Hi, next year's big toy is a palm-sized radio-controlled boxing robot that loses by having its pilot thrown out. Two kids fight, one robot each. The child holds two grips joined by a cord, one in each hand. Shake a grip and the robot punches and steps forward on that side. The fist should travel at least 20 mm. The first clean hit on the chest only leaves the pilot exposed and the second throws him out. One blow, however hard, must never do both. Make him at least 60 mm tall so he can be found on a carpet, and keep his launch energy under 80 mJ.

With arms at rest and the pilot aboard, the robot must fit in 140 mm width, 105 mm height and 90 mm depth. No grip may be longer than 130 mm or thicker than 35 mm. The whole set stays under 300 g with cells. It runs on AAA cells, 10.5 x 44.5 mm at most. The robot gets 3 V, uses about 1 W and has to last two hours of play. It must survive an 850 mm drop from a table, and a child's finger pushing any moving part against its stop with 30 N. Toy rules want the cells behind doors that need a tool, with screws that stay on the door.

We sell under our own brand and a contract factory makes it, 100,000 sets a year. The shop price is about $45, so a set has to leave the factory at about $10. They are a plastics moulder with hand assembly lines: screwdrivers, soldering irons, glue and simple jigs, no welding. Every side action in a mould costs us money and cycle time, so use them only where they earn it.

---

## What a fight asks of 3 V

Two AAA cells in series give 3 V. Under load they average about 2.4 V, so 1 W takes 0.42 A and two hours take 0.83 Ah, which is more than an alkaline AAA holds at that current. That leaves no current for a second actuator.

The load cases are:
- a punch at stall
- a kick that moves about 163 g of robot, pilot and cells (estimate)
- a 30 N finger on any part at its stop
- an 850 mm drop, which is 0.163 × 9.81 × 0.85 = 1.4 J

## One motor for two fists and two feet

| Question | Chosen | Alternative | Why it loses |
|---|---|---|---|
| Drive | One reversible motor turns a plate. Each way it serves one side | A motor per side | The torso could widen within 140 mm, but motor, gears and driver all double. The $10 decides |
| Steps | Rigid legs, with a pair of wheels kicked back behind each shin | Stepping legs | The feet start 17 mm from the centre plane, so lifting one needs a body sway as well |
| Knockout | Sprung hook and latch, worked by the blow | Solenoid | Adds a part, a driver and current while the motor stalls |
| Two-hit rule | Hook with two barbs | Single hook | One long blow would unhook the bar and run on into the launcher |

A 130-size motor, 20 mm across and 25 mm long, stands upright in the torso. The reduction is 24/8 × 24/8 × 56/8 = 63. At 70% efficiency, 0.8 mN m running becomes 35 mN m at the plate, and 2.1 mN m stalled becomes about 90.

**Kick.** At the start of the kick the return spring presses 0.48 N at 14.5 mm below the lever's pivot. The plate pushes 14.6 mm above it, 19 mm from the motor axis, so the spring costs 9 mN m. If one foot carries 0.4 N, 4.2 mm ahead of the pivot, and grips with 0.32 N, 33.5 mm below it, the floor costs (0.32 × 33.5 + 0.4 × 4.2)/14.6 × 19 = 16 mN m. The sum is 25 of the 35 available. Later the spring presses harder, but the plate then pushes about 22 mm above the pivot, so the start is the worst point. Ratchet wheels with 18 teeth lock on the push and roll on the return.

**Punch.** At stall, (90 − 25)/25 = 2.6 N reaches the arm's link 14 mm below its pivot. That gives 2.6 × 14/29.5 = 1.2 N at the fist. Tripping the chest should take 0.4 to 0.9 N (estimate).

**Teeth.** The sector's pitch radius is 14 mm, so a tooth carries 90/14 = 6.4 N. Over 3.0 mm of engaged width, 6.4/(3.0 × 0.5 × 0.3) = 14 MPa, which is low for acetal.

**End of stroke.** The sector has only five teeth. It runs off its pinion before the plate meets its pads at 23.5°, so the motor never stalls against the shell. The kick spring holds the plate ready to mesh again. The motor then reverses until a cam trips the centre switch.

## An arm that hits flat

Upper arm (31.5 mm), link (29.5 mm), shoulder mount and forearm make a near-parallelogram. The forearm therefore moves forward almost without turning, and the shorter link dips the fist a few degrees. The fist travels about 22 mm. The shoulder axis leans 25°, so the arm hangs outward and falls back by its own weight. No wire enters an arm.

## One blow opens, the next one throws

The chest plate rocks on a 2.4 mm shaft at 34.5 mm height and carries the hook.

1. The rear barb overlaps the harness by 0.8 mm, 30 mm above the shaft. It lets go at 0.8/30 rad = 1.5°.
2. The harness rises about 2.4° and lands on the front barb. It opens only when the plate has come back.
3. Until then the hook runs into the harness at a little over 3°, while the launcher's latch lies at 3.7°.
4. The open harness leans back 125°. The next blow swings the plate up to 7.5° and pushes the latch off its 0.7 mm bite.

The launch spring has five active coils of 0.4 mm wire and gives 2.2 N cocked and 0.14 N after 12 mm. Its energy is (2.2 + 0.14)/2 × 12 = 14 mJ.

The latch's sear leans 8°, which eases release. It pushes the latch open with 2.2 × 0.14 = 0.31 N, against 0.14 N of springs plus friction. It holds as long as friction stays above 0.08, which has to be tested with grease on the teeth. If it is lower, the sear must lean less.

## Forty-one moulded shapes, few side actions

At 100,000 sets a year, moulding pays for every plastic piece. Shells part at their seams, with walls of about 1.4 mm and about 1° of draft.

| Pieces | Material | Process | What it asks of the shape |
|---|---|---|---|
| Body shells, frame, arms, armour, harness, launcher, pilot, grips, doors, chest plate and hook, rear supports, gear deck, motor holder, button and switch cap | ABS | Injection moulding | Open toward the seam. Slides for the back shell's slots, the harness's pin holes and notch, and the pilot's pack |
| Gears, rotary plate, kick levers, wheels, links, latch | Acetal | Injection moulding | Running play at gears, pivots and guides, which are greased. The rear wheels run dry |
| Tyres | TPE | Injection moulding | Stretched 0.4 mm over the hub |
| Shoulder mounts | Nylon with 30% glass | Injection moulding | Hollow toward the body, but solid behind the link's post |
| Coil springs | Stainless 304 | Coiling | Guided by posts, kerbs or pockets. The cell coils are soldered to their contacts |
| Harness spring | Spring steel | Wire bending | Lies in a saddle round the pin |
| Cell contacts | Steel DC01, nickel plated | Stamping | Flat, with a barbed tang |
| Boards | FR4 | Reflow | Two screws each |

Bought in: motor, cells, switches, speaker, shake sensors, cord, steel pins, keeper washers, and tapping screws of 2 and 2.3 mm.

## Cells, wires and the cord

Two cells lie across the robot's back and three in the large grip. Neighbouring contacts are unlike poles ahead of switch and fuse, so a 1 mm moulded rib stands between them. Eight wires of 0.8 mm rise through a slot in the gear deck that is open to the rear, so they are soldered first and then laid in. The 2.4 mm cord has a moulded collar trapped behind a rib in each grip.

## Building it on its back

The drive is built on its deck and slides into the back shell. The launch spring and launcher follow, held down by a pin through the back wall. The frame with board and shoulder mounts is then screwed in. With the body lying on its back, levers, latch and chest plate go into open forks and guides, and the front shell shuts them in with four screws. Harness, arms and rear supports come last. For service, the arms come off and the harness is opened. Then the same four screws give access to levers and latch.

## Check against the brief

| Target | Verdict |
|---|---|
| Shake, punch and step on one side | To be tested; torque suffices on paper |
| Fist travel 20 mm | Met, about 22 mm |
| Two hits, never one | To be tested. The first blow stops only about 0.15 mm short of the latch, with the 0.7 mm bite as reserve, so moulding scatter and wear matter. Their sum has to be worked out; if it closes the gap, the hook's nub must be shortened |
| Pilot 60 mm, under 80 mJ | Met: 68 mm, 14 mJ stored |
| Robot 140 × 105 × 90 mm | Met: about 124 × 92 × 78 mm, with switch knob |
| Grips 130 × 35 mm | Met: 117 mm long, 32 mm over the switch cap |
| Set under 300 g | Met by estimate, 258 g |
| AAA cells, 3 V | Met: two in series, with 10.8 mm of pitch, 10.7 mm of depth and 48.6 mm between contact plates |
| About 1 W, two hours | To be tested; a steady 1 W would miss it, so the mean draw must fall, by longer pauses between punches |
| 850 mm drop | To be tested |
| 30 N at any stop | Pushed at the knuckles, not yet shown for the shoulder mounts, to be tested for the elbows: at full punch the link passes only 7.7 mm from the elbow, and 30 × 48/7.7 = 187 N in it bends the mount's 4.4 mm post, 3.2 mm from its root, to about 72 MPa. That is past ABS's 40, so the mounts are of nylon with 30% glass, which stands about 110 MPa when moist. The sum leaves out the notch at the post's sharp root, which needs a fillet that is not in the model yet. Behind that post they are solid, 4.1 mm thick, where a hollow would leave a skin of 1.6 mm. The forearm's elbow post, 4.8 mm thick and of ABS, takes up to 187 + 30 = 217 N, 2.9 mm from its root. Alone it would reach about 59 MPa, so it relies on the steel screw that runs through its root. If the screw's share, still to be calculated, is too small, the forearms must be of the mounts' nylon. Pushed straight back, 30 × 31.5/6.65 = 142 N bends the shoulder's 2.7 × 5.6 mm stop lug, about 2.75 mm from its root, to 28 MPa. All other stops to be tested |
| Cell doors | Met: screws with keeper washers |
| 100,000 a year | Met by process: moulded, stamped and coiled pieces, joined by screws, solder, glue and press fits, without welding |
| $10 a set | Not costed: parts, moulds and assembly time have to be priced before release. One motor, a knockout without an actuator, flat contacts and few slides serve it |

The drive has no clutch, so a fist pushed back in mid-punch turns the gears backward. What their teeth then carry must be calculated before release. Nothing is sealed, which stays open until the buyer confirms indoor use.

design.py (build123d, millimetres) builds the pieces and their assembly, and ends with product, the parts list, where each made piece names the folder of its shop programs. Its other words: bodies: what moves as one, the first standing still; joins: how the copies of a body hold; joints: a tree, each at 0 in the pose drawn; after: joints that move first; holds_by: the pair that keeps a setting, or hand, or load; flexible: thin and springy; stops: copies that meet at the end of a range; loops: pins that close a linkage; couples: gears, screws, belts and cables; followers: pushed along until they touch; rolls: how it runs on the floor; springs: their two ends; cables: drawn only; order: each copy with the way it comes from, and how far; show: about six seconds of the product at work; along: threaded on before the wire is fixed; beside: lies by the product; yearly: how many are made in a year; spec: the ratings, loads, sizes and flows of such a product; drives: what moves each axis; tools: tool points with their payload. Part 1 of 4:

FILE: design.py
"""Radio-controlled boxing mech with an ejecting pilot and two shake grips."""
import math
from functools import cache

from build123d import *


def rect(u0, u1, v0, v1):
    return [(u0, v0), (u1, v0), (u1, v1), (u0, v1)]


def across(*half):
    """A symmetric outline from its left half."""
    return [*half, *((-u, v) for u, v in reversed(half) if u)]


def octagon(u0, u1, v0, v1, corner):
    return [(u0 + corner, v0), (u1 - corner, v0), (u1, v0 + corner), (u1, v1 - corner), (u1 - corner, v1), (u0 + corner, v1), (u0, v1 - corner), (u0, v0 + corner)]


# ---------------------------------------------------------------- sizes
# +x is the robot's left, +y its back. Sizes are those of the left side. Stickers, stripes and badges are left off.

# Moulding and fastening
WALL, RIB, DRAFT, FINE_DRAFT = 1.4, 1.2, 1.0, 0.6
TAPER, FINE_TAPER = math.tan(math.radians(DRAFT)), math.tan(math.radians(FINE_DRAFT))
PILOT, SCREW_HOLE, HEAD_ROOM, BOSS, WELL = 1.7, 2.3, 4.2, 4.2, 6.6  # for 2 mm tapping screws
PIN, PLAY, PRESS, KNURL = 2.0, 0.2, 0.02, 0.09  # steel pins: a light press locates them, and the knurl's ridges hold them

# Body: front shell, frame and back shell
SOLE, HIP_TOP, SHELF_Z, SHOULDER_TOP, ROOF_Z = 0.8, 47.0, 57.4, 74.3, 84.0
LEG_SEAM, TORSO_SEAM, PACK_CREST, BACK_Y = -10.5, 9.0, 19.0, 30.0
TORSO_HALF, TOWER_HALF = 22.8, 11.2
TRUNK_PLAN = across((TORSO_HALF, -19.8), (TORSO_HALF, 29), (21.8, BACK_Y))
TRUNK = dict(plan=TRUNK_PLAN, front=rect(-30, 30, SOLE, HIP_TOP))
SPINE = dict(plan=TRUNK_PLAN, front=rect(-30, 30, SOLE, 58.7))
THIGH = dict(edge=0.6, front=[(19.2, 25), (33.6, 25), (33.2, 38.5), (29.5, 44.5), (24.5, HIP_TOP), (19.2, HIP_TOP)],
             side=[(-22.5, 25), (5.5, 25), (4, 39), (-1, HIP_TOP), (-18, HIP_TOP), (-23, 43.5)],
             plan=[(19.2, -21.5), (21, -24), (30, -23), (33.6, -17), (33.6, 2.5), (31, 5.5), (19.2, 5.5)])
KNEE = dict(edge=0.4, z=[(29.2, [(19.6, -22), (21.8, -23.8), (30.2, -23), (32.4, -20), (32.4, -8), (19.6, -8)]),
                         (32.7, [(19, -24), (21, -28), (30, -27.2), (32.4, -21.5), (32.4, -8), (19, -8)]),
                         (43.6, [(19, -22), (21, -25.4), (29.2, -24.7), (31, -20.5), (31, -8), (19, -8)]),
                         (45.4, [(20, -20.5), (21.5, -23), (28, -22.4), (29, -20), (29, -8), (20, -8)])])
KNEE_POCKET, KNEE_WALL = [(22.3, 34), (28.6, 34), (28.2, 41), (22.3, 41)], 2.6
KNEE_BROW = dict(edge=0.3, front=rect(21.6, 28.8, 41, 44.2), side=[(-26.5, 41), (-24.4, 44.2), (-23, 44.2), (-23, 41)], plan=[(21, -26.8), (30, -26), (30, -23), (21, -23)])
THIGH_PLATE = dict(edge=0.3, side=[(-21, 40), (-19.5, 34.5), (-14.5, 30.4), (-4.5, 30.4), (-1, 36.5), (-4, 42), (-17, 42)], front=[(32, 28), (34.5, 28), (34.1, 38), (31, 44), (30.4, 44)],
                   plan=[(28, -21.5), (32.4, -21.5), (34.5, -17), (34.5, 2), (28, 2)])
SHIN = dict(edge=0.4, z=[(4, [(19.5, -19), (22.8, -23.8), (31, -22.6), (34.5, -17), (34.5, 4), (19.5, 4)]),
                         (32, [(19.5, -19), (21.8, -24), (29.8, -22.8), (32.9, -17), (32.9, 4), (19.5, 4)])])
SHIN_GUARD = dict(edge=0.3, z=[(12, [(18.8, -19), (21.8, -24.8), (31.6, -23.6), (33.9, -17.4)]), (31.4, [(18.6, -19), (21, -25.5), (30.4, -24.5), (32.7, -17.4)])])
SHIN_PANEL = [(23.1, 19.5), (29, 19.5), (28.4, 28.2), (27.6, 29), (22.8, 29)]
CALF_Y = 16.5
CALF = dict(edge=0.7, front=[(18, SOLE), (35, SOLE), (35, 20), (32.5, 29.5), (18, 29.5)],
            side=[(-17, SOLE), (14.5, SOLE), (CALF_Y, 2.5), (CALF_Y, 19), (15, 24), (12, 27.5), (8, 29.5), (-17, 29.5)])
CALF_SLOT, ANKLE_SLOT = [(5, 21.8), (7.8, 22.6), (7.6, 27.4), (5.8, 27.4)], rect(2.8, 4.6, 8.6, 12.6)
ANKLE = dict(edge=0.4, side=[(-20.3, 10.4), (-17, 6), (6, 6), (8.5, 10), (6, 19), (-4, 26.5), (-14, 26.5), (-20.3, 22.5)],
             plan=[(28, -20.3), (36, -20.3), (37.3, -16), (37.3, 5), (35, 8.5), (28, 8.5)], front=[(28, 6), (36, 6), (37.3, 7.6), (37.3, 21), (34.5, 26.5), (28, 26.5)])
INNER_ANKLE = dict(edge=0.3, front=[(17.2, 9), (21, 8), (21, 23), (17.2, 20)], side=rect(-21.8, -19, 0, 30))
ANKLE_POCKET, INNER_ANKLE_POCKET = rect(35, 36.8, 11.4, 14.6), rect(17.8, 19.1, 10.6, 13.6)
FOOT_PLAN = [(17.2, -20), (19.6, -29.6), (22, -34), (26, -37), (31, -36.3), (34.8, -34.2), (38, -28.6), (40.8, -10.3), (39.8, -7.5), (17.2, -7.5)]
FOOT = dict(edge=0.4, z=[(SOLE, FOOT_PLAN), (2, FOOT_PLAN), (6.7, [(19, -20), (21.2, -28.8), (23.2, -32.2), (26.4, -34.6), (30.4, -34), (33.2, -32.4), (35.8, -27.6), (38.4, -10.3), (37.4, -7.5), (19, -7.5)])])
INSTEP = dict(edge=0.3, z=[(3, [(19.3, -20), (23.3, -29.5), (27, -32), (32.5, -30.5), (35.5, -25), (37.6, -8), (19.3, -8)]),
                           (16.5, [(20.3, -20), (22.3, -23), (24, -24), (30, -22.8), (32, -21), (33.8, -8), (20.3, -8)])])
FLAP = dict(edge=0.35, front=[(25.8, 7.6), (31, 7.6), (32, 10), (30.4, 17.3), (22.6, 17.3), (23.8, 10)],
            z=[(7, [(22, -32.8), (33, -30.6), (33, -25), (22, -26)]), (17.3, [(22, -25.8), (33, -23.6), (33, -21.8), (22, -22.8)])])
FLAP_NOTCH = [(25.8, 13.8), (28, 13.8), (27.8, 18), (25.2, 18)]
BELT = dict(edge=0.35, z=[(20.8, across((5.4, -28.9), (12.8, -23.6), (13.5, -19), (13.5, -8))), (27.3, across((5.4, -29.3), (14.7, -24), (15.5, -19), (15.5, -8))),
                          (30.3, across((5, -26.5), (14, -23), (15, -19), (15, -8)))])
PELVIS = dict(edge=0.3, z=[(3, across((5.6, -27.2), (9, -23), (9.2, -19), (9.2, -8))), (26, across((5.8, -28), (12, -22.8), (12.9, -19), (12.9, -8)))])
PELVIS_PLATE = dict(edge=0.4, plan=across((4.4, -28.7), (5.8, -27.6), (5.8, -26.5)), front=across((4.2, 3.6), (5.6, 5), (5.6, 17.6), (4.2, 19.2)))
PELVIS_STRAPS = [dict(edge=0.3, plan=[(5, -28.5), (reach, -23.4), (reach + 0.2, -19.2), (5, -19.2)], front=rect(0, 20, z, z + 3.2)) for z, reach in ((8, 10.7), (15.4, 11.8))]
BUCKLE_NOTCH, PELVIS_NOTCH = across((4.2, 20.2), (3.2, 22.8)), [(2.8, 3), (6, 3), (6, 6.4), (3.6, 6.4)]
BELLY = dict(z=[(36, across((10, -19.4), (20.6, -17.4), (22.5, -14), (22.5, 0))), (52, across((10, -24.2), (20.6, -18.6), (22.5, -14), (22.5, 0))),
                (80, across((10, -24.2), (20.6, -18.6), (22.5, -14), (22.5, 0)))])
COCKPIT_RIM = [(-40, 53.6), (-10.5, 69.8), (1.5, SHOULDER_TOP), (1.5, 95), (-40, 95)]
FRONT_SCREWS, FRONT_SCREW_FLOOR = [(12.7, 4.7), (15.5, 34.8)], -18.1
SCREW_HOOD = dict(edge=0.5, front=[(21, 30.8), (21, 39), *((15.5 - 4.2 * math.sin(k * math.pi / 6), 34.9 + 4.1 * math.cos(k * math.pi / 6)) for k in range(7))], side=rect(-22.7, -19, 0, 50))
LOW_SCREW_HOOD = dict(edge=0.4, front=[(10.6, 1.1), (19, 1.1), (19, 8.6), (11.2, 8.6), (9.4, 6.8), (9.4, 2.4)], side=rect(-21, -19, 0, 50))
EAR_PEG, EAR_PEG_D = (24.2, 62.0), 2.4
UPPER_BACK = dict(edge=0.5, front=rect(-TORSO_HALF, TORSO_HALF, 56.4, SHOULDER_TOP), plan=TRUNK_PLAN, side=[(0, 40), (BACK_Y, 40), (BACK_Y, 67), (25, 75), (0, 75)])
TOWER = dict(edge=0.5, front=rect(-TOWER_HALF, TOWER_HALF, 66, ROOF_Z + WALL), side=[(0, 60), (28.5, 60), (28.5, 72), (23.5, 86), (0, 86)])
TOWER_LUMP = dict(edge=0.7, front=[(4.4, 84.5), (10.2, 77), (12.6, 77), (12.6, 85.8), (11, 87.4), (4.4, 87.4)], side=[(16.5, 70), (25.5, 70), (25.5, 80), (23.5, 87.4), (17.5, 87.4), (16.5, 86)])
BAY_SHELL = dict(edge=0.6, front=rect(-27.6, 27.6, SOLE, 27.1), side=rect(-14, BACK_Y, -5, 40))
BACK_SCREWS, BACK_BOSS_ENDS, BULKHEAD_Y = [(18.0, 21.0), (16.6, 68.8)], (13.5, 16.0), 1.3
CHEST_SCREW, CHEST_PEG, CHEST_BOSS_END = (13.4, 55.0), (18.0, 59.5), -17.4

# Chest armour, hit plate and its hook
CHEST_BACK = -15.3
CHEST = dict(edge=0.45, front=[(8.2, 52), (24.2, 54.5), (24.2, 66.2), (8.2, 62.4)],
             z=[(51, [(8.2, -26.2), (9.8, -26.9), (21, -20.8), (25.7, -14), (8.2, -14)]), (67, [(8.2, -27.6), (9.4, -28.4), (21.4, -21.8), (25.7, -14), (8.2, -14)])])
CHEST_TIP = dict(edge=0.35, z=[(40.8, [(9.6, -22.8), (10.8, -23.4), (14, -22.2), (14.6, CHEST_BACK), (9.6, CHEST_BACK)]), (54, [(8.3, -25.7), (9.9, -26.3), (16, -23.4), (17.5, CHEST_BACK), (8.3, CHEST_BACK)])])
CHEST_FLANK = dict(edge=0.3, z=[(47.4, [(13, -23.4), (20.6, -20.4), (24.3, -14), (13, -14)]), (56, [(13, -24.4), (20.6, -20.5), (24.4, -14), (13, -14)])])
CHEST_PANEL, CHEST_NOTCH = [(11.4, 50), (20.4, 50), (20.4, 61.2), (11.4, 58.4)], [(15.6, 46), (19, 46), (17.8, 48.6), (16.4, 50.2)]
PLATE_PIVOT, PLATE_SHAFT, PLATE_SWING, PLATE_UNHOOK = (-21.5, 34.5), 2.4, 7.5, 2.3
PLATE_BROW = dict(edge=0.35, z=[(40, across((5.2, -27.4), (7, -25), (7, -15))), (44.4, across((5.5, -31), (7.4, -26), (7.4, -15))),
                                (47.7, across((5.6, -31.7), (7.5, -26.5), (7.5, -15))), (62.4, across((4.9, -27.8), (6.4, -24.5), (6.4, -15)))])
PLATE_CHEEKS = dict(edge=0.35, front=rect(-5.5, 5.5, 29, 46), side=[(-28.6, 29), (-15, 29), (-15, 46), (-29.8, 46)])
PLATE_PANEL = dict(front=rect(-3.8, 3.8, 30.3, 43.2), side=[(-40, 20), (-21.4, 20), (-28.8, 44), (-40, 44)])
HOOK_WIDTH, HOOK_PEG_Z, HOOK_SEAT_Y = 4.0, 55.4, -26.6
HOOK_NUB = [(-20.1, 58.6), (-19.55, 59.6), (-19.55, 60.2), (-20.1, 60.9)]  # it reaches the latch only after the fin would have met a shut harness
REAR_BARB = [(-20.1, 67.2), (-21.4, 67.2), (-23, 65.3), (-23, 64.75), (-22, 64.75), (-22, 62.3)]  # it holds the harness until a blow comes
FRONT_BARB = [(-27.3, 62.3), (-27.3, 65.2), (-26.7, 65.2), (-26.7, 65.35), (-27.2, 66.2)]  # it holds the harness until that blow is over
HOOK = [(-29.7, 52.6), (HOOK_SEAT_Y, 52.6), (HOOK_SEAT_Y, 58.6), *HOOK_NUB, *REAR_BARB, *FRONT_BARB, (-29, 66.2), (-31.3, 63), (-30.6, 55)]
CRADLE_HALF, CRADLE_GAP, CRADLE_Y = 3.9, 1.55, (-22.6, -19.0)  # the fork of the frame that the plate's shaft lies in
PLATE_TONGUE = [(-22, 45.9), (-17.75, 45.95), (-17.9, 47.1), (-22, 47.15)]  # it lands on the frame's fin
PLATE_SPRING_Z, PLATE_SPRING_Y, RETURN_SPRING = 43.0, -26.3, (3.0, 0.25, 10.0)  # outside, wire, fitted length

# Harness
HARNESS_PIVOT, HARNESS_SWING, HARNESS_FOOT = (TORSO_SEAM, 79.5), 125, 63.0  # open, it leans back clear of the pilot's way
HARNESS_ARM = dict(edge=0.5, side=[(-21.8, 60), (13.6, 60), (13.6, 81.2), (10.6, 84.1), (0.5, 84.1), (-19, 74.9), (-21.8, 70)],
                   front=[(11.6, 60), (21.7, 60), (21.7, 81.5), (19.5, 84.1), (11.6, 84.1)], y=[(-22, [(11, 50), (22, 50), (22, 70), (17, 76), (11, 76)]), (14, [(11, 50), (22, 50), (22, 87), (17, 93), (11, 93)])])
HARNESS_CHEEK = dict(edge=0.4, z=[(60, [(7.9, -27.2), (9, -27.2), (21.6, -21.6), (21.6, -14), (11.6, -14), (7.9, -20)]), (68.4, [(7.9, -26.9), (9, -26.9), (21.4, -21.4), (21.4, -14), (11.6, -14), (7.9, -20)]),
                                  (75.6, [(9.2, -20.8), (10, -20.8), (17.5, -17.5), (17.5, -14), (12, -14), (9.2, -18.5)])])
HARNESS_UNDERSIDE = [(-40, 50), (-40, HARNESS_FOOT), (-26.8, HARNESS_FOOT), (-21.4, 66.3), (0.5, 74.9), (9.6, 74.9), (12.4, 76.2), (14.2, 78.6), (20, 78.6), (20, 50)]
HARNESS_ARCH = [(-14.5, 60), (-13, 73.4), (-10, 76.2), (-5, 78), (3, 78), (4.5, 60)]
HARNESS_WINDOW = [(9.6, -25.2), (15, -22.9), (15, -19.2), (10.6, -20.6)]
HARNESS_STRIPES = [[(13.8, -13), (16.6, -13), (15.8, -2), (14.4, -2)], [(18, -17), (20, -17), (20, -4), (19.2, -4)]]
HARNESS_BAR = dict(edge=0.4, plan=across((4, -26), (9, -25.2), (9, -21.2)), side=[(-27, 62), (-20, 62), (-20, 69.6), (-23.6, 69.6), (-27, 66)])
HARNESS_NOSE = dict(edge=0.3, front=rect(-3.9, 3.9, 62, 71), side=[(-27.2, 50), (-27.2, 69.4), (-22, 71), (-19.8, 71), (-19.8, 50)])
CATCH_Y, CATCH_Z = (-23.6, -22.2), 64.6
NOSE_NOTCH = [(-45, HARNESS_FOOT), (-25, HARNESS_FOOT), (-25.6, 63.6), (-25.6, 63.8), (-24.9, 63.85), (-24.9, 68.4), (-45, 68.6)]  # the fin's way, with a ledge for its barb
HARNESS_REST = dict(side=[(14.4, 73.5), (14.4, 82.6), (22, 82.6), (24.5, 73.5)], front=rect(10.6, 13.8, 73.5, 82.6))
HARNESS_PIN_X, HARNESS_SPRING_X, TORSION_WIRE, TORSION_R, TORSION_COILS = 5.4, 14.9, 0.35, 1.6, 8

# Launcher and latch
BACKREST_Y, BACKREST_HALF, BACKREST_TOP, FLANGE_HALF, LAUNCH = (6.0, 7.5), 7.0, 86.0, 8.5, 12
LATCH_Z, LATCH_TRAVEL, LATCH_BITE, LATCH_BEAM_Z = (60.6, 62.6), 1.8, 0.7, 59.0
SEAR_SLOPE, COCKING_SLOPE, SEAT_SLOPE = (math.tan(math.radians(angle)) for angle in (8, 58, 22))  # the sear leans by less than its friction; the seat draws the pilot back
CHEEK_X, CHEEK_FRONT, CHEEK_TOP = 5.4, 0.6, 67.6
LAUNCHER_FOOT, OVERTRAVEL = 59.2, 0.4  # the launcher can be pressed this far past its latch
LATCH = [(12, -17.9), (20.5, -13.5), (20.5, 3.6), (7.4, 3.6), (7.4, 1), (18.3, 1), (18.3, -11.3), (10, -15.5)]
LATCH_SPRING, LATCH_SPRING_X, RAIL_Z = (3.0, 0.2, 10.0), 15.5, 62.8
LAUNCH_SPRING, LAUNCH_SPRING_Y, LAUNCH_SEAT_Z = (6.8, 0.4, 4.7), 11.1, 65.9
TAB_HALF, TAB_END, GUIDE_X, HOLDING_PIN = 4.4, 14.6, (4.8, 6.55), (72.5, 1.6)  # height and size of the hole for a pin that holds the spring down in assembly
KNOCKOUT_AT, KNOCKOUT_PRESSED, POWER_SWITCH_AT = (-3.2, 18.2, LAUNCH_SEAT_Z), 1.4, (-15.6, BACK_Y - WALL, 61.3)
SWITCH_BODY, PLUNGER_SEAT, PLUNGER_TIP, DETECTOR_TIP, DETECTOR_STROKE = (2.8, 6.4, 3.6), 2.6, 5.6, 6.2, 2.0  # a detector switch trips at 0.3
SLIDE_BODY, SLIDE_TRAVEL, SLIDE_PITCH = (8.6, 4.0, 4.0), 2.0, 2.5  # SS-12D00: three legs in a row
SLIDE_POCKET = SLIDE_BODY[0] - 0.12  # grips the power switch by its ends, until the frame's prop backs it

# Drive: one 130 motor, 8:24, 8:24 and 8:56 of module 0.5
MODULE, PRESSURE, PINION_TEETH, WHEEL_TEETH, SECTOR_TEETH, SHIFT = 0.5, math.radians(20), 8, 24, 56, 0.3
MOTOR_AT, MOTOR_Z, MOTOR_D, MOTOR_FLATS, MOTOR_LENGTH = (0.0, 15.5), 37.0, 20.0, 15.0, 25.0
GEAR_PIN, GEAR_PIN_Z, GEAR_Z, GEAR_STEP, GEAR_WIDTH, GEAR_HEIGHT, SECTOR_ANGLE = 1.5, 25.7, 28.0, 2.3, 2.0, 5.4, -4
DECK_Z, DECK_PLAN = (26.0, 27.3), rect(-17.4, 15, 1.45, 27.3)
WIRE_SLOT, WIRE_D = (-8.6, 13.0), 0.8
HOLDER_SCREWS, SLEEVE_D, SLEEVE_PLAY, GEAR_PLAY, PIN_SEAT_PLAY = [(-15.2, 9.5), (-15.2, 21.5)], 22.9, 0.16, 0.06, 0.02
SECTOR_KEPT, ROTOR_SWING, ROTOR_STOP = 5, 22, 23.5  # the last pinion runs off the sector's five teeth before the plate meets its stop
PINION_LENGTH, PINION_COLLAR, MOTOR_BOSS, SHAFT_KNURL, CRUSH = 4.0, (4.4, 3.0), 6.15, 0.05, 0.04
CENTRE_CAM, CAM_TOP = [(12.7, 176), (14, 187), (14, 194), (14, 201), (14, 207), (12.7, 209)], 40.3  # radius and angle: its edge trips the centre switch
CENTRE_SWITCH_X, CENTRE_PRESSED = -19.2, 0.3
WINGS, WING_Y = [(16.2, 37.1), (17, 45.2), *across((20.6, 45.2), (20.6, 48.4), (26.5, 48.4), (26.5, 57)), (-17, 45.2), (-12.4, 41), (-12.3, 37.1)], (0.55, 2.95)

# Kick levers and wheels
LEVER_PIVOT, LEVER_HUB, LEVER_SWING = (LEG_SEAM, 33.5), 4.0, 23
BEARING_X, FORK_DEPTH = (20.75, 22.15), 3.5
LEVER_TOP_X, LEVER_FOOT_X, LEVER_CRANK_Z = (18.2, 20.4), (25.5, 28.5), (-12.0, -5.0)
LEVER = [(-2.6, -1), (-2.4, 1.6), (0, 2.7), (15.8, 4.9), (21.4, 14), (22.2, 15.6), (23.8, 15.8), (25, 14.6), (24.8, 13), (18.6, 1.4), (2.6, -2.2), (2, -12), (2, -20),
         (-1.3, -30.8), (-2.7, -31.4), (-10.5, -30.8), (-10.5, -26), (-3, -18), (-3, -12)]
AXLE_AT, AXLE_FLOAT, WHEEL_D, TYRE_SEAT, RATCHET = (-4.2, -28.5), 0.6, 10.0, 6.8, (18, 4.2, 3.65)  # the axle starts ahead of the pivot, so the kicking wheel keeps its load
SLOT_RISE, PAWL = 10, [(4.3, 0), (6.1, 0), (6.1, 1.4), (5.5, 1.4), (4.3, 0.15)]  # the slot rises toward the pawl, so the robot's weight engages it
RATCHET_WIDTH, TYRE_WIDTH, TYRE_STRETCH = 1.5, 2.3, 0.4
KICK_SPRING, KICK_SPRING_Z = (4.5, 0.3, 13.0), 19.0
REAR_WHEEL_AT, REAR_WHEEL_D, HEEL_SCREW = (31.4, 21.4, 4.0), 8.0, (31.4, 11.5)
HEEL = dict(edge=0.5, front=[(27.9, 1.4), (36.2, 1.4), (36.2, 11), (34.6, 14.9), (27.9, 14.9)], side=[(15, 1), (29.5, 1), (29.5, 4), (24.5, 13.4), (15, 15.2)])
HEEL_TONGUE, HEEL_GROOVE = (26.1, 28.6, 5.5, 7.5), (25.9, 30, 5.5, 7.5)  # it bears the heel's load in a groove of the cell bay's wall
SKID = dict(edge=0.5, front=[(35.1, 1.2), (39, 1.2), (38.4, 5.5), (35.1, 5.5)], side=[(3, 1), (29, 1), (30, 3), (29, 5.5), (5.5, 5.5)])

# Cells and contacts: IEC R03 (AAA), 10.5 x 44.5 at most
CELL_D, CELL_LENGTH, CELL_PITCH = 10.3, 44.3, 10.8
STRIP, CONTACT_HALF, CONTACT_REACH, CELL_SPRING = 0.3, 4.7, 5.3, (3.6, 0.4, 4.3)  # the plus end bears on a flat plate, the minus end on a coil
TANG_SLOT, TANG_HALF, BARB = 1.4, 1.1, 0.04  # half widths of slot and tang; how far a barb bites
CONTACT_RIB, DIVIDER = (1.2, 2.0), (0.5, 0.9)  # half width and height of the ribs in front of the plates; half width and depth of the rib between unlike poles
BAY_HALF, BAY_DEPTH, DOOR = (CELL_LENGTH + CELL_SPRING[2]) / 2 + STRIP, 11.9, 1.2
BAY_Z, DOOR_SCREW_Z, DOOR_TONGUE, KEEPER = 13.8, 30.5, 12.3, (3.6, 1.5, 0.25)  # the keeper washer's outside, bore and thickness
KEEPER_FLOOR, TONGUE_X = -DOOR - 0.5, (-17, 0, 17)
DOOR_TAB = across((7, 23.8), (7, 25.4), (3, DOOR_SCREW_Z + 1.6), (1.7, DOOR_SCREW_Z + 2.9))
BOARD_Y, BOARD_Z, LAMINATE, BOARD_SCREW_X = 5.0, 10.4, 1.0, 17.8
ROBOT_BOARD = across((21, 7.5), (21, -5.5), (15, -8.5), (15, -13.8))
ROBOT_PAD_Y, ROBOT_PADS = -12.1, {"J1": (-13.2, -10.8), "M1": (-7.6, -0.4), "SW1": (2.4, 4.8), "SW2": (7.4, 9.8)}  # wire holes: cells, motor, knockout and centre switches
GRIP_PADS = {"J1": ((77.5, -3.4), (77.5, -1.0)), "LS1": ((36.5, 4.8), (38.9, 4.8)), "SW4": ((71.0, -6.0), (71.0, -3.6))}  # cells, speaker, cord

# Arms, in their own frame: x along the tilted shoulder axis from the upper arm's inner face
SHOULDER, SHOULDER_TILT, UPPER_ARM, HANG, FOREARM_PITCH, PUNCH = (28.0, 3.0, 71.0), 25, 31.5, 4, 30, 47
LINK_LENGTH = 29.5  # shorter than the upper arm, so the fist dips to the height of the hit plate
LINK_OFFSET, LINK_X, LINK_EYE, FINGER_AT, FINGER_TIP = (12.4, -3.6), (1.6, 4.4), 7.2, 14.0, -12.6
POST, SHOULDER_SEAT, ELBOW_SEAT, ARM_FACE, FOREARM_RIM = 4.8, 6.7, 2.8, 8.3, 8.6
POST_ROOT, ARM_SCREW = (6.4, 4.0), 10  # diameter and end of the shoulder post's thick part; the screw runs through its root
EAR = dict(edge=0.4, front=[(-13, -8.6), (-0.8, -8.6), (-0.8, 5.6), (-7, 5.6)], side=rect(-16, 20, -20, 20))
MOUNT_X, MOUNT_FLANGE, MOUNT_BOSS = (-4.3, -2.3), (-8.0, 18.0, -7.1, 4.1), (-6.5, 15.8, -5.9, 3.3)
STOP_LUG, STOP_R = (-32, 16), (5.3, 8.0)  # angles and radii of the lug that ends the arm's swing
SHOULDER_OUTLINE = [(-11.8, -1), (-12, 6), (-7.5, 10.6), (10, 9.6), (13.8, 2.5), (13.8, -2.5), (8.4, -11), (-10, -11)]
SHOULDER_CAP = dict(edge=0.5, x=[(-5, SHOULDER_OUTLINE), (6.6, SHOULDER_OUTLINE), (8.8, [(-9, -1), (-9.1, 4.8), (-6, 8.4), (9.2, 8.2), (13.2, 2.2), (13.2, -2.2), (7.8, -10), (-7.8, -10)])])
SHOULDER_PAD = dict(edge=0.3, x=[(-5, [(-12.7, 1.2), (-12.8, 6.2), (-8.6, 10.6), (-6, 8), (-9, 1.2)]), (3.6, [(-12.7, 1.2), (-12.8, 6.2), (-8.6, 10.6), (-6, 8), (-9, 1.2)]), (5.8, [(-12.5, 3), (-12.6, 6), (-9.6, 9.2), (-7, 7), (-9, 3)])])
ARM_OUTLINE = [(-11, -1), (6.8, -1), (4.9, -35.6), (1, -39.8), (-6, -39.8), (-11.3, -35)]
ARM_SHAFT = dict(edge=0.5, side=ARM_OUTLINE, plan=rect(-5, ARM_FACE, -20, 20))
ARM_HOLLOW_Z = -19.5
ARM_HOLLOW = [(-20, ARM_HOLLOW_Z), (2.2, ARM_HOLLOW_Z), (3.6, -17), (5.4, -6), (5.4, 20), (-20, 20)]
ELBOW_LUG = dict(edge=0.3, side=[(-10.6, -35.4), (-11.3, -36.4), (-7.8, -39.6), (-6.8, -38.8)], plan=rect(-5, 6, -20, 20))
FOREARM = dict(edge=0.5, x=[(0, octagon(-24, 16.8, -11.6, 8.4, 2)), (12.4, octagon(-24, 16.8, -11.6, 8.4, 2)), (16.6, octagon(-20.6, 13.4, -8.2, 6.4, 1.4))])
GUARD_OUTLINE = [(-47, -11.6), (-36, -13.2), (-19.5, -13.8), (-17.4, -11), (-17.4, 9), (-21, 11.4), (-35, 10.6), (-46.4, 8), (-48.8, 3), (-48.8, -7)]
GUARD = dict(edge=0.6, x=[(0, GUARD_OUTLINE), (12, GUARD_OUTLINE), (15, [(-45, -8.6), (-35.6, -10), (-21, -10.5), (-19.4, -8.4), (-19.4, 6.6), (-22, 8.4), (-34.6, 7.8), (-44.6, 5.6), (-46.6, 1.6), (-46.6, -5)])])
GUARD_PANEL = [(-45, -5), (-39, -4.4), (-36, -2.8), (-29, -2.6), (-26.5, -4), (-24, -4), (-24, 4.6), (-26.5, 4.6), (-29, 2.8), (-36, 1.6), (-39, 2.4), (-45, 1.8)]
GUARD_NOTCH = [(7, -38), (10.6, -35.4), (10.6, -29), (7, -26.4)]
FOREARM_LIP = dict(edge=0.3, side=octagon(-22, 17.4, -12.2, 9, 2.2), plan=rect(0, 10.2, -60, 60))
GUARD_LIP = dict(edge=0.35, side=[(-47.2, -12), (-41, -13), (-41, 9.8), (-46.6, 8.5), (-49.3, 3.2), (-49.3, -7.2)], plan=[(0, -60), (11.2, -60), (11.2, -30), (0, -30)])
FIST_SEAM, FIST_Z, FINGERS = 3.0, (-10.2, 8.4), 4
FINGER = [[(12, -45.4), (5.4, -48), (2.2, -48), (2.2, -29), (12, -29)], [(5, -47.3), (1.4, -47.3), (-2.8, -44.4), (-2.8, -29.4), (5, -29.4)], [(4, -46), (-3, -42.8), (-4.8, -39.2), (-4.6, -35), (-2, -30), (4, -30)]]  # its three joints
WRIST_END = -17.6
WRIST = dict(edge=0.5, x=[(0.2, octagon(-33, -19, -8.4, 5.6, 1.5)), *((x, octagon(-35, WRIST_END, -9.9, 7.6, 1.5)) for x in (2, 12))])
THUMB = dict(edge=0.9, plan=[(-6.2, -37), (-6.2, -31), (-2, -25), (5, -25), (5, -32), (-3.6, -38.5)], side=octagon(-39, -24, -2.4, 7.6, 2))
FIST_SCREW, FIST_BOSS_END = (-24.0, -3.6), 5.5

# Pilot: front and back halves, parted at y = 0; its limbs are rigid
HELMET = [(5.6, 49), (8.2, 53.8), (9, 59.6), (7.2, 65.3), (2, 67.9)]  # radius and height: chin, cheek, temple, crown, top
VISOR = across((0, 51.8), (1.4, 51.8), (2.6, 50.6), (4, 50.8), (6.2, 53.8), (7.4, 58.4), (6.6, 59.4), (3.6, 58), (2.4, 57), (0, 56.7))
BROW = dict(edge=0.3, z=[(57.2, across((1.6, -10), (3, -8.6), (3, -7.4))), (59.4, across((2, -10.3), (6, -6.9), (6, -6.2))), (63.6, across((1.4, -8.4), (3.6, -7.1), (3.6, -6)))])
CHIN = dict(edge=0.3, z=[(49, across((1.6, -7.4), (3.6, -4.8), (3.6, -3))), (51.6, across((1.1, -8.5), (2.4, -6.6), (2.4, -5.4)))])
JAW = dict(edge=0.4, z=[(49.6, [(3, -5.2), (4.8, -5), (6.8, -1), (6.4, 2), (3, 2)]), (56, [(6.6, -5.8), (8, -5), (9.2, -1), (8.8, 2), (6.6, 2)])])
PILOT_CHEST = dict(z=[(32.5, octagon(-5.8, 5.8, -4.2, 4.2, 1.6)), (38, octagon(-7.6, 7.6, -5.4, 5, 2)), (45, octagon(-8.3, 8.3, -5.4, 5, 2)), (48, octagon(-7.2, 7.2, -3.6, 3.8, 1.6))])
PILOT_HIPS = dict(z=[(25.6, octagon(-2.4, 2.4, -3.4, 3.4, 0.8)), (30.5, octagon(-6.6, 6.6, -4.7, 4.4, 1.6)), (37, octagon(-5.4, 5.4, -4, 3.9, 1.6))])
PILOT_PAD = dict(edge=0.3, z=[(39.3, octagon(7, 13.7, -3.4, 3.4, 1)), (44, octagon(6.6, 13.6, -3.7, 3.7, 1.2)), (47.6, octagon(6.4, 11, -2.4, 2.4, 1))])
PILOT_ARM = dict(z=[(30, octagon(11, 15.6, -2.3, 2.3, 0.9)), (41, octagon(8.7, 12.9, -2.1, 2.1, 0.9))])
PILOT_GLOVE = dict(edge=0.3, z=[(24.8, octagon(12, 15.4, -2.4, 2.2, 0.9)), (27.5, octagon(10.8, 17.3, -3.2, 3, 1.2)), (32.5, octagon(10.6, 15.8, -2.9, 2.9, 1.1))])
PILOT_THIGH = dict(z=[(15, octagon(3.2, 9.2, -3, 3, 1.4)), (21.5, octagon(2, 9.5, -3.8, 3.8, 1.5)), (31.5, octagon(1.6, 7, -3.5, 3.5, 1.4))])
PILOT_SHIN = dict(z=[(3.5, octagon(4.9, 10, -2.8, 2.8, 1.2)), (11, octagon(3.3, 10.9, -3.9, 3.9, 1.5)), (17.5, octagon(2.8, 9.9, -3.4, 3.4, 1.4))])
PILOT_BOOT = dict(edge=0.3, z=[(-1, octagon(3.6, 12.4, -7.5, 4, 1.6)), (1.8, octagon(3.6, 12.4, -7.5, 4, 1.6)), (6.5, octagon(4.6, 10.3, -3.6, 3.3, 1.2))])
PILOT_KNEE = dict(edge=0.4, front=[(4.8, 12.6), (8.4, 12.6), (8.8, 16), (8, 19.4), (4.2, 19.4), (4.2, 16)], side=[(-4.3, 12.6), (-5, 16), (-4.3, 19.4), (-2.8, 19.4), (-2.8, 12.6)])
PILOT_BELT = dict(edge=0.25, front=across((0, 31.4), (5.4, 33.8), (5.4, 35.2)), plan=across((3.6, -5.3), (5.6, -3.6), (5.6, -3.2)))
PILOT_TRIM = [dict(edge=0.3, front=[(3.7, 39.4), (6.8, 40.6), (7.6, 45.4), (2.4, 44.4)], plan=[(2, -6), (5.8, -6), (7.8, -4.4), (7.8, -3.4), (2, -4.6)]),  # breast, thigh, shin, toe and cuff plates
              dict(edge=0.3, front=[(3, 20), (9, 20), (8.2, 26), (3.4, 21.8)], plan=[(3, -3.8), (3.8, -4.4), (7.8, -4.4), (9.2, -3), (9.2, -2.2), (3, -2.2)]),
              dict(edge=0.3, front=[(5.8, 7.4), (8.6, 7.4), (9.4, 11.6), (4.8, 11.6)], side=[(-3.8, 7), (-4.5, 11.6), (-2.8, 11.6), (-2.8, 7)]),
              dict(edge=0.3, front=rect(6.6, 9.2, -1, 6.2), side=[(-8, -1), (-8, 2.2), (-4.4, 6.2), (-3, 6.2), (-3, -1)]),
              dict(edge=0.3, front=[(10.4, 31), (15.4, 32.4), (14.8, 34), (10.4, 33)], plan=octagon(10.2, 15.6, -3.3, 0.5, 1))]
PILOT_DIMPLES = [(9.6, 42, -3.2), (11.2, 42, -3.2), (10.4, 43.4, -3.2), (5.7, 21, -4), (7.1, 10.6, -3.95), (6.5, 9.4, -3.8), (7.8, 9.4, -3.8)]  # x, z and floor: shoulder, thigh, shin
PILOT_ELBOW, PILOT_KNEE_LINE, PILOT_KNUCKLES = rect(10.6, 12.4, 36.6, 38.2), rect(3, 10, 15.7, 16.3), rect(12.4, 15.6, 26.6, 27.2)
CROWN = across((0, 62.8), (3.4, 63.6), (4.2, 65.2), (2.4, 67.2))
PILOT_PACK = [dict(edge=0.4, front=rect(-4.8, 4.8, 36, 46.2), side=[(-2, 36), (8, 36), (11.2, 41), (11.2, 46.2), (-2, 46.2)]), dict(edge=0.3, front=rect(-7, 7, 41.6, 46.3), side=rect(1, 11, 0, 60))]
PACK_SEAT = (5.9, 43.8)  # where the pack's wings meet the tips of the launcher's cheeks
PACK_GROOVE = (1.2, 8.6)  # half width and floor: it slides down the backrest's fin
BADGE_Z, BADGE_R, PILOT_PEGS = 40.6, 3.5, [(0, 58), (0, 35.2), (-7.1, 10.5), (7.1, 10.5)]  # pegs

# Grips: x from the nose to the tail, lying on one side. They are drawn at their true size beside the robot.
GRIP_HEIGHT, GRIP_SEAM, GRIP_SCREW_FLOOR, CORD_D, CORD_Y = 29.0, 14.5, 2.3, 2.4, -6.5
LARGE_GRIP = [(0, 13), (5, -4), (19, -20), (36, -26), (111, -26), (117, -18), (117, 8), (110, 20), (102, 20), (98, 13), (48, 13), (28, 26), (6, 25)]
SMALL_GRIP = [(0, 7), (5, -10), (22, -21), (77, -21), (83, -14), (83, 5), (77, 12), (70, 12), (66, 7), (43, 6), (26, 21), (7, 19)]
LARGE_SCREWS, SMALL_SCREWS = [(10, 17), (39.5, -20.5), (109, -19), (107, 12)], [(12, 12), (26, -14.5), (74, -13.6), (74.5, 5.5)]
LARGE_HEAD, SMALL_HEAD, BAND = rect(1, 42, -30, -1.5), rect(1, 29, -30, 1), 0.5  # raised bands: round the head, and round the tail
GRIP_BAY_AT, GRIP_DOOR_SCREW, SPEAKER_AT, SPEAKER = (70.0, -6.5), 29.0, (27.0, 8.0, 2.4), (20.0, 3.4)
BUTTON_AT, BUTTON_ANGLE, BUTTON_SWING, BUTTON_DEPTH = (12, -12), -48.8, 3.8, 9.2
BUTTON_HINGE, TRUNNION, BUTTON_FLANGE, BUTTON_REACH, BUTTON_SWITCH_X = (-5.5, BUTTON_DEPTH), 2.4, (9.0, 14.5), 12.0, 6.5
BUTTON_WINDOW = [(-7.6, -10), (15, -10), (21.3, -5), (21.6, 0), (21.3, 5), (15, 10), (-7.6, 10), (-8.2, 0)]
THUMB_PAD = dict(edge=0.3, front=octagon(4, 17.5, -6, 6, 2), plan=[(3, -0.4), (6, -1.4), (10.9, -1.4), (18, 2.5), (18, 4), (3, 4)])
GRIP_BOARD, GRIP_BOARD_Z = [(18.8, -3.6), (29.2, -15.5), (80, -15.5), (80, 7), (28, 7)], 17.5
GRIP_BOARD_SCREWS, GRIP_SWITCH_AT, CAP = [(31.0, 2.5), (75.5, -11.0)], (54.0, -8.4), (11.0, 5.6)
CAP_SKIRT = (3.8, 4.9)
SENSOR, SENSOR_ON_BOARD, SENSOR_IN_GRIP = (4.6, 10.5), (66.0, 3.0), (38.0, -6.5, 7.0)
PILOT_PLACE, LARGE_PLACE, SMALL_PLACE = ((-20, -100, 0), 26), ((86, -92, 0), 72), ((146, -90, 0), 78)


# ---------------------------------------------------------------- features
# Outlines across x are (y, z), across y (x, z), across z (x, y).

CUT = Mode.SUBTRACT


def spot(axis, u, v, level):
    return {"x": (level, u, v), "y": (u, level, v), "z": (u, v, level)}[axis]


def polar(radius, angle, about=(0, 0)):
    return (about[0] + radius * math.cos(math.radians(angle)), about[1] + radius * math.sin(math.radians(angle)))


def dot(a, b):
    return sum(p * q for p, q in zip(a, b))


def solid_of(loops):
    return Solid(Shell([Face(Wire.make_polygon(loop)) for loop in loops]))


def facets(planes):
    """The outline of each face of the convex body that the planes (normal, distance) bound."""
    found = []
    for normal, distance in planes:
        frame = Plane(Vector(normal) * distance, z_dir=normal)
        loop = [tuple(frame.origin + frame.x_dir * u + frame.y_dir * v) for u, v in rect(-400, 400, -400, 400)]
        for other, limit in planes:
            gaps, kept = [dot(p, other) - limit for p in loop], []
            for p, q, g, h in zip(loop, loop[1:] + loop[:1], gaps, gaps[1:] + gaps[:1]):
                kept += [p] * (g < 1e-7)
                if min(g, h) < -1e-7 and max(g, h) > 1e-7:
                    kept.append(tuple(a + (b - a) * g / (g - h) for a, b in zip(p, q)))
            loop = kept
        loop = [p for p, q in zip(loop, loop[1:] + loop[:1]) if math.dist(p, q) > 1e-5]
        if len(loop) > 2 and not any(dot(normal, n) > 1 - 1e-10 for n, _, _ in found):
            found.append((normal, distance, loop))
    return found


def block(form, wall=0.0, pull="y", parting=None):
    """A faceted body: what its front, side and plan outlines and its sections along x, y or z have in common.
    Its edges are broken by form["edge"], and it is drafted both ways from the parting. With wall: the room inside."""
    stacks = [(axis, [(0, form[view]), (1, form[view])]) for view, axis in (("side", "x"), ("front", "y"), ("plan", "z")) if view in form]
    planes = []
    for axis, rows in stacks + [(axis, form[axis]) for axis in "xyz" if axis in form]:
        for (a, low), (b, high) in zip(rows, rows[1:]):
            middle = Vector(spot(axis, *(sum(c) / len(low) for c in zip(*low)), a))
            for k in range(len(low)):
                p, q, r, s = (Vector(spot(axis, *line[i], level)) for line, level in ((low, a), (high, b)) for i in (k - 1, k))
                normal = (q - p + s - r).cross(r + s - p - q).normalized()
                normal = normal * math.copysign(1, normal.dot(p - middle))
                planes.append((tuple(normal), normal.dot(p + q + r + s) / 4))
    planes += [(spot(axis, 0, 0, way), way * form[axis][end][0]) for axis in "xyz" if axis in form for way, end in ((-1, 0), (1, -1))]
    if "edge" in form and not wall:
        faces = facets(planes)
        for k, (n, d, loop) in enumerate(faces):
            for m, e, _ in faces[:k]:
                if dot(n, m) < 0.85 and sum(abs(dot(p, m) - e) < 1e-5 for p in loop) > 1:
                    mitre = Vector(n) + Vector(m)
                    planes.append((tuple(mitre.normalized()), (d + e) / mitre.length - form["edge"] * math.sqrt((1 - dot(n, m)) / 2)))
    k, drafted = "xyz".index(pull), []
    for normal, distance in planes:
        if parting is None or abs(normal[k]) > TAPER:
            drafted.append((normal, distance - wall))
            continue
        for way in (-1, 1):
            lean = Vector([way * TAPER if i == k else c for i, c in enumerate(normal)])
            drafted.append((tuple(lean.normalized()), (distance - wall + (way * TAPER - normal[k]) * parting) / lean.length))
    return solid_of(loop for _, _, loop in facets(drafted))


def inset(outline, by):
    """The outline with every side moved inward."""
    turn = math.copysign(1, sum(p[0] * q[1] - p[1] * q[0] for p, q in zip(outline, outline[1:] + outline[:1])))
    inward = [(turn * (p[1] - q[1]) / math.dist(p, q), turn * (q[0] - p[0]) / math.dist(p, q)) for p, q in zip(outline, outline[1:] + outline[:1])]
    return [tuple(c + by * (a + b) / (1 + dot(n, m)) for c, a, b in zip(p, n, m)) for p, n, m in zip(outline, inward[-1:] + inward, inward)]


def tiers(axis, outline, rows):
    """An outline raised along the axis through rows of (level, inset)."""
    rings = [[spot(axis, *p, level) for p in inset(outline, by)] for level, by in rows]
    return solid_of([rings[0], rings[-1], *([a[k - 1], a[k], b[k], b[k - 1]] for a, b in zip(rings, rings[1:]) for k in range(len(a)))])


def prism(axis, outline, root, tip, draft=FINE_DRAFT):
    """A rib, pad or pocket: the outline at its root, narrowing by the draft toward its tip."""
    return tiers(axis, outline, [(root, 0), (tip, abs(tip - root) * math.tan(math.radians(draft)))])


def slab(x0, x1, y0, y1, z0, z1):
    return prism("z", rect(x0, x1, y0, y1), z0, z1, 0)


def turned(axis, at, rows):
    """A round body about the axis through rows of (level, diameter)."""
    outline = [(0, 0, rows[0][0]), *((d / 2, 0, level) for level, d in rows if d), (0, 0, rows[-1][0])]
    return Plane(spot(axis, *at, 0), z_dir=spot(axis, 0, 0, 1)) * Solid.revolve(Face(Wire.make_polygon(outline)), 360, Axis.Z)


def peg(axis, at, d, root, tip, draft=FINE_DRAFT):
    """A boss, pin or cored hole: d at its root, narrowing by the draft toward its tip."""
    return turned(axis, at, [(root, d), (tip, d - 2 * abs(tip - root) * math.tan(math.radians(draft)))])


def pilot(axis, at, mouth, end, d=PILOT):
    """A cored hole for a tapping screw, with a lead-in."""
    return turned(axis, at, [(mouth, d + 0.5), (mouth + math.copysign(0.3, end - mouth), d), (end, d - 2 * abs(end - mouth) * FINE_TAPER)])


def socket(axis, at, mouth, end, d):
    """A straight seat for a pin, with a lead-in."""
    return turned(axis, at, [(mouth, d + 0.5), (mouth + math.copysign(0.3, end - mouth), d), (end, d)])


def well(axis, at, mouth, floor, end, d=HEAD_ROOM, hole=SCREW_HOLE):
    """A counterbore for a screw's head, with its clearance hole."""
    return turned(axis, at, [(mouth, d + 2 * abs(floor - mouth) * FINE_TAPER), (floor, d), (floor, hole), (end, hole)])


def both(*bodies):
    """The bodies and their mirror images on the right side."""
    return [*bodies, *(body.mirror(Plane.YZ) for body in bodies)]


def panel(axis, outline, start, end, form, depth, **draft):
    """A shallow recess that follows a block's face."""
    return prism(axis, outline, start, end, 0) - Pos(spot(axis, 0, 0, math.copysign(depth, end - start))) * block(form, **draft)


def right_hand(left):
    with BuildPart() as part:
        add(left.mirror(Plane.YZ))
    return part.part


def gear_face(teeth, shift, tip, root, thinning, phase=0, flare=0):
    """Involute teeth of 20 degrees between the root and tip radii, the first one centred at the phase angle."""
    pitch = MODULE * teeth / 2
    base, roll = pitch * math.cos(PRESSURE), lambda a: math.tan(a) - a
    half = lambda r: math.degrees((MODULE * (math.pi / 2 + 2 * shift * math.tan(PRESSURE)) - thinning) / (2 * pitch) + roll(PRESSURE) - roll(math.acos(min(base / r, 1))))
    start = max(base, root)
    radii, edges = (start, (start + tip) / 2, tip), []
    for k in range(teeth):
        middle = phase + 360 * k / teeth
        up, down = ([Vector(polar(r, middle + way * half(r))) for r in radii] for way in (-1, 1))
        foot, heel, ahead = (Vector(polar(root, middle + a)) for a in (-half(start) - flare, half(start) + flare, 360 / teeth - half(start) - flare))
        edges += [Edge.make_three_point_arc(*up), Edge.make_line(up[2], down[2]), Edge.make_three_point_arc(*down[::-1]), Edge.make_line(heel, ahead)]
        edges += [Edge.make_line(foot, up[0]), Edge.make_line(down[0], heel)] if start > root else []
    return Face(Wire(edges))


# ---------------------------------------------------------------- body

ARM = Location(SHOULDER, (0, -SHOULDER_TILT, 0))
BAY = Location((0, BACK_Y, BAY_Z), (-90, 0, 0))
LEGS = dict(parting=LEG_SEAM)
FRONT_HALF, BACK_HALF = slab(-60, 60, -60, LEG_SEAM, -5, 100), slab(-60, 60, LEG_SEAM, 60, -5, 100)


def leg_front(wall=0.0):
    """The hollow blocks of the front shell."""
    left = [block(form, wall, **LEGS) for form in (THIGH, SHIN, CALF, ANKLE, FOOT, INSTEP)] + [block(KNEE, wall and wall + KNEE_WALL - WALL, **LEGS)]
    return Part() + [*both(*left), *(block(form, wall, **LEGS) for form in (TRUNK, BELT, PELVIS, BELLY))]


def leg_back(wall=0.0):
    """The hollow blocks of the back shell, up to the waist."""
    left = [block(form, wall, **LEGS) for form in (THIGH, SHIN, CALF, ANKLE, FOOT)]
    return Part() + [*both(*left), block(SPINE, wall, **LEGS), block(BAY_SHELL, wall, **LEGS)]


def upper_back(wall=0.0):
    blocks = Part() + [block(form, wall, parting=TORSO_SEAM if wall else PACK_CREST) for form in (UPPER_BACK, TOWER)]
    return blocks - prism("y", rect(-30, 30, 50, SHELF_Z + wall + 0.25), BACK_Y, -5) if wall else blocks


def waist_gap():
    """The waist is open at the sides for the rotary plate's wings, and above for the motor."""
    return [prism("y", rect(-45, 45, HIP_TOP - 0.15, SHELF_Z + 0.45), -20, 28.3), prism("y", rect(-11.7, 11.7, 55, 60.5), 0, BACK_Y - WALL)]


def under_shelf():
    """The room behind the bulkhead, with a notch at each side for the link's finger."""
    return [prism("y", rect(-50, 50, -20, SHELF_Z + 0.35), 35, BULKHEAD_Y), *both(prism("y", rect(22, 30, 50, SHELF_Z + 0.8), 12, BULKHEAD_Y))]


def launcher_slot():
    return [slab(-FLANGE_HALF - PLAY, FLANGE_HALF + PLAY, BACKREST_Y[0] - PLAY, 12, RAIL_Z - 1, 99), slab(-10.3, 10.3, BACKREST_Y[1] + PLAY, 12, 50, RAIL_Z),
            turned("x", HARNESS_PIVOT, [(-12, PIN + PLAY), (12, PIN + PLAY)])]


def cradle_core():
    """The back of the hit plate's cradle is moulded through the bulkhead, on both sides of a web."""
    reach = CRADLE_GAP + RIB
    return prism("y", inset(rect(-CRADLE_HALF, CRADLE_HALF, PLATE_PIVOT[1] - reach, PLATE_PIVOT[1] + reach), -1.1), BULKHEAD_Y, CRADLE_Y[1], 3)


def frame_holes():
    """What is sunk into the frame from behind."""
    holes = [peg("y", at, 2.1, BULKHEAD_Y, -7) for at in FRONT_SCREWS] + [pilot("y", (BOARD_SCREW_X, BOARD_Z), BOARD_Y, -1)]
    holes += [pilot("y", at, end, floor) for at, end, floor in zip(BACK_SCREWS, BACK_BOSS_ENDS, (BULKHEAD_Y, 8.8))]
    return both(*holes, *mount_pocket(-1))


def latch_spring_pockets():
    return both(peg("y", (LATCH_SPRING_X, sum(LATCH_Z) / 2), LATCH_SPRING[0] + 0.4, 7, LATCH[2][1] + LATCH_SPRING[2]))


def ear_holes():
    return both(socket("y", EAR_PEG, LEG_SEAM, -13.8, EAR_PEG_D))


def wheel_opening():
    return block(dict(plan=rect(20.8, 33.3, -20.6, 1.4), front=rect(0, 40, -1, 3.3)), **LEGS)

def lever_bearing(root, tip, below=3.4, above=3.8):
    """A rib that takes the inner end of a kick lever's hub."""
    return prism("y", inset(rect(*BEARING_X, LEVER_PIVOT[1] - below, LEVER_PIVOT[1] + above), -abs(root - tip) * FINE_TAPER), root, tip)


def lever_fork():
    """The back shell's bearing is a fork, which guides the hub until the front shell's rib shuts it."""
    half = (LEVER_HUB + PLAY) / 2
    return lever_bearing(29, LEG_SEAM - FORK_DEPTH) - prism("y", rect(18, 25, LEVER_PIVOT[1] - half - 0.04, LEVER_PIVOT[1] + half + 0.04), LEG_SEAM - FORK_DEPTH, LEG_SEAM)


def lever_bore():
    return turned("x", LEVER_PIVOT, [(20, LEVER_HUB + PLAY), (36, LEVER_HUB + PLAY)])


def mount_pocket(end):
    """The T-slot of a shoulder mount and the core hole behind it, from the torso seam toward the front (-1) or back (1)."""
    seam, side = TORSO_SEAM - SHOULDER[1], end > 0
    slot = prism("y", rect(MOUNT_X[0] - 0.2, MOUNT_X[1] + 0.2, MOUNT_FLANGE[2] - 0.2, MOUNT_FLANGE[3] + 0.2), seam, MOUNT_FLANGE[side] + end * 0.1)
    window = prism("y", rect(MOUNT_X[1] - 0.5, 1, MOUNT_BOSS[2] - 0.25, MOUNT_BOSS[3] + 0.25), seam, MOUNT_BOSS[side] + end * 0.2)
    hollow = prism("y", [(-8.8, -7.2), (-5.8, -7.2), (-5.8, -3.2), (-6.6, -3.2)], seam, 18.2 if side else -12)
    return [ARM * body for body in (slot, window, hollow)]


def cell_rows(cells):
    return [CELL_PITCH * (k - (cells - 1) / 2) for k in range(cells)]


def bay_pocket(cells, tails):
    """The room for a row of cells along x, open at z = 0, with slots for the contacts and for their tangs, at (end, row).
    A divider stands between neighbouring contacts, which are unlike poles ahead of switch and fuse."""
    half, ribs = cells * CELL_PITCH / 2 + 0.25, []
    (rib_half, rib_height), (divider_half, divider_depth) = CONTACT_RIB, DIVIDER
    for k in range(cells + 1):
        y = CELL_PITCH * (k - cells / 2)
        ends = [end for end in (-1, 1) if (end, y) not in tails]
        ribs += [prism("z", rect(end * (BAY_HALF - 1.7), end * (BAY_HALF - 0.5), y - rib_half, y + rib_half), -BAY_DEPTH - 0.1, -BAY_DEPTH + rib_height) for end in ends]
        ribs += [prism("z", rect(end * (BAY_HALF - divider_depth), end * (BAY_HALF + 0.5), y - divider_half, y + divider_half), -BAY_DEPTH - 0.1, -DOOR - PLAY)
                 for end in ends if 0 < k < cells]
        ribs += [prism("z", rect(-16, 16, y - 0.6, y + 0.6), -BAY_DEPTH - 0.1, -BAY_DEPTH + 2)] * (0 < k < cells)
    room = prism("z", rect(-BAY_HALF - 0.14, BAY_HALF + 0.14, -half, half), 0.5, -BAY_DEPTH) - ribs
    return room + [slab(end * BAY_HALF, end * (BAY_HALF - 1), y - TANG_SLOT, y + TANG_SLOT, -BAY_DEPTH - 2, -BAY_DEPTH + 0.5) for end, y in tails]


def plate_opening():
    return [prism("y", across((5.8, 28.6), (5.8, 39), (7.8, 39), (7.8, 80)), -40, -12, 0),
            prism("x", [(-12, PLATE_PIVOT[1] - 1.35), (-12, PLATE_PIVOT[1] + 1.35), (PLATE_PIVOT[0] - 1.3, PLATE_PIVOT[1] + 1.3), (PLATE_PIVOT[0] - 1.3, PLATE_PIVOT[1] - 1.3)], -8.4, 8.4, 0)]


def front_wells():
    """What is sunk into the front shell from the front."""
    wells = [well("y", at, -26, FRONT_SCREW_FLOOR, -15) for at in FRONT_SCREWS]
    return [*both(*wells, well("y", CHEST_SCREW, -26, CHEST_BOSS_END, -15, BOSS + 0.3)), prism("y", BUCKLE_NOTCH, -30, -28.3, 0)]


def make_body_front():
    """Toes, shins, knees, pelvis and belly in one shell."""
    with BuildPart() as part:
        add(leg_front())
        flap = block(FLAP, **LEGS) - prism("y", FLAP_NOTCH, -35, -20, 0)
        add([*both(flap, *(block(form, **LEGS) for form in (KNEE_BROW, SHIN_GUARD, THIGH_PLATE, INNER_ANKLE, SCREW_HOOD, LOW_SCREW_HOOD, *PELVIS_STRAPS)))])
        add(block(PELVIS_PLATE, **LEGS) - both(prism("y", PELVIS_NOTCH, -30, -27.9, 0)))
        add(both(peg("y", EAR_PEG, 6.6, LEG_SEAM, -15), prism("y", octagon(5, 9.8, 31.6, 37.4, 1.6), -18.6, -24.2, DRAFT)))
        add(leg_front(WALL), mode=CUT)
        add([BACK_HALF, prism("x", COCKPIT_RIM, -40, 40, 0), *both(wheel_opening())], mode=CUT)
        # Screw wells, lever bearings and the levers' rest stops
        inside = [peg("y", at, WELL, -20.5, FRONT_SCREW_FLOOR + RIB) for at in FRONT_SCREWS] + [peg("y", CHEST_SCREW, WELL + 0.4, -24, CHEST_BOSS_END + RIB)]
        inside += [lever_bearing(-27, LEG_SEAM - (LEVER_HUB + PLAY) / 2, 1.9, 1.9), prism("y", rect(26.3, 27.7, 17, 21), -24, LEG_SEAM - 3.05)]
        add([body & leg_front(WALL / 2) for body in both(*inside)])
        add([*plate_opening(), *front_wells(), *ear_holes(), *both(lever_bore(), peg("y", CHEST_PEG, 2, -24, -17, 0))], mode=CUT)
        # Panels
        add(both(panel("y", KNEE_POCKET, -30, -22, KNEE, 1.4, **LEGS), panel("y", SHIN_PANEL, -26, -21, SHIN_GUARD, 1.1, **LEGS)), mode=CUT)
        add(both(panel("y", ANKLE_POCKET, -22, -17.5, ANKLE, 0.6, **LEGS), prism("y", INNER_ANKLE_POCKET, -23, -20.8)), mode=CUT)
    return part.part
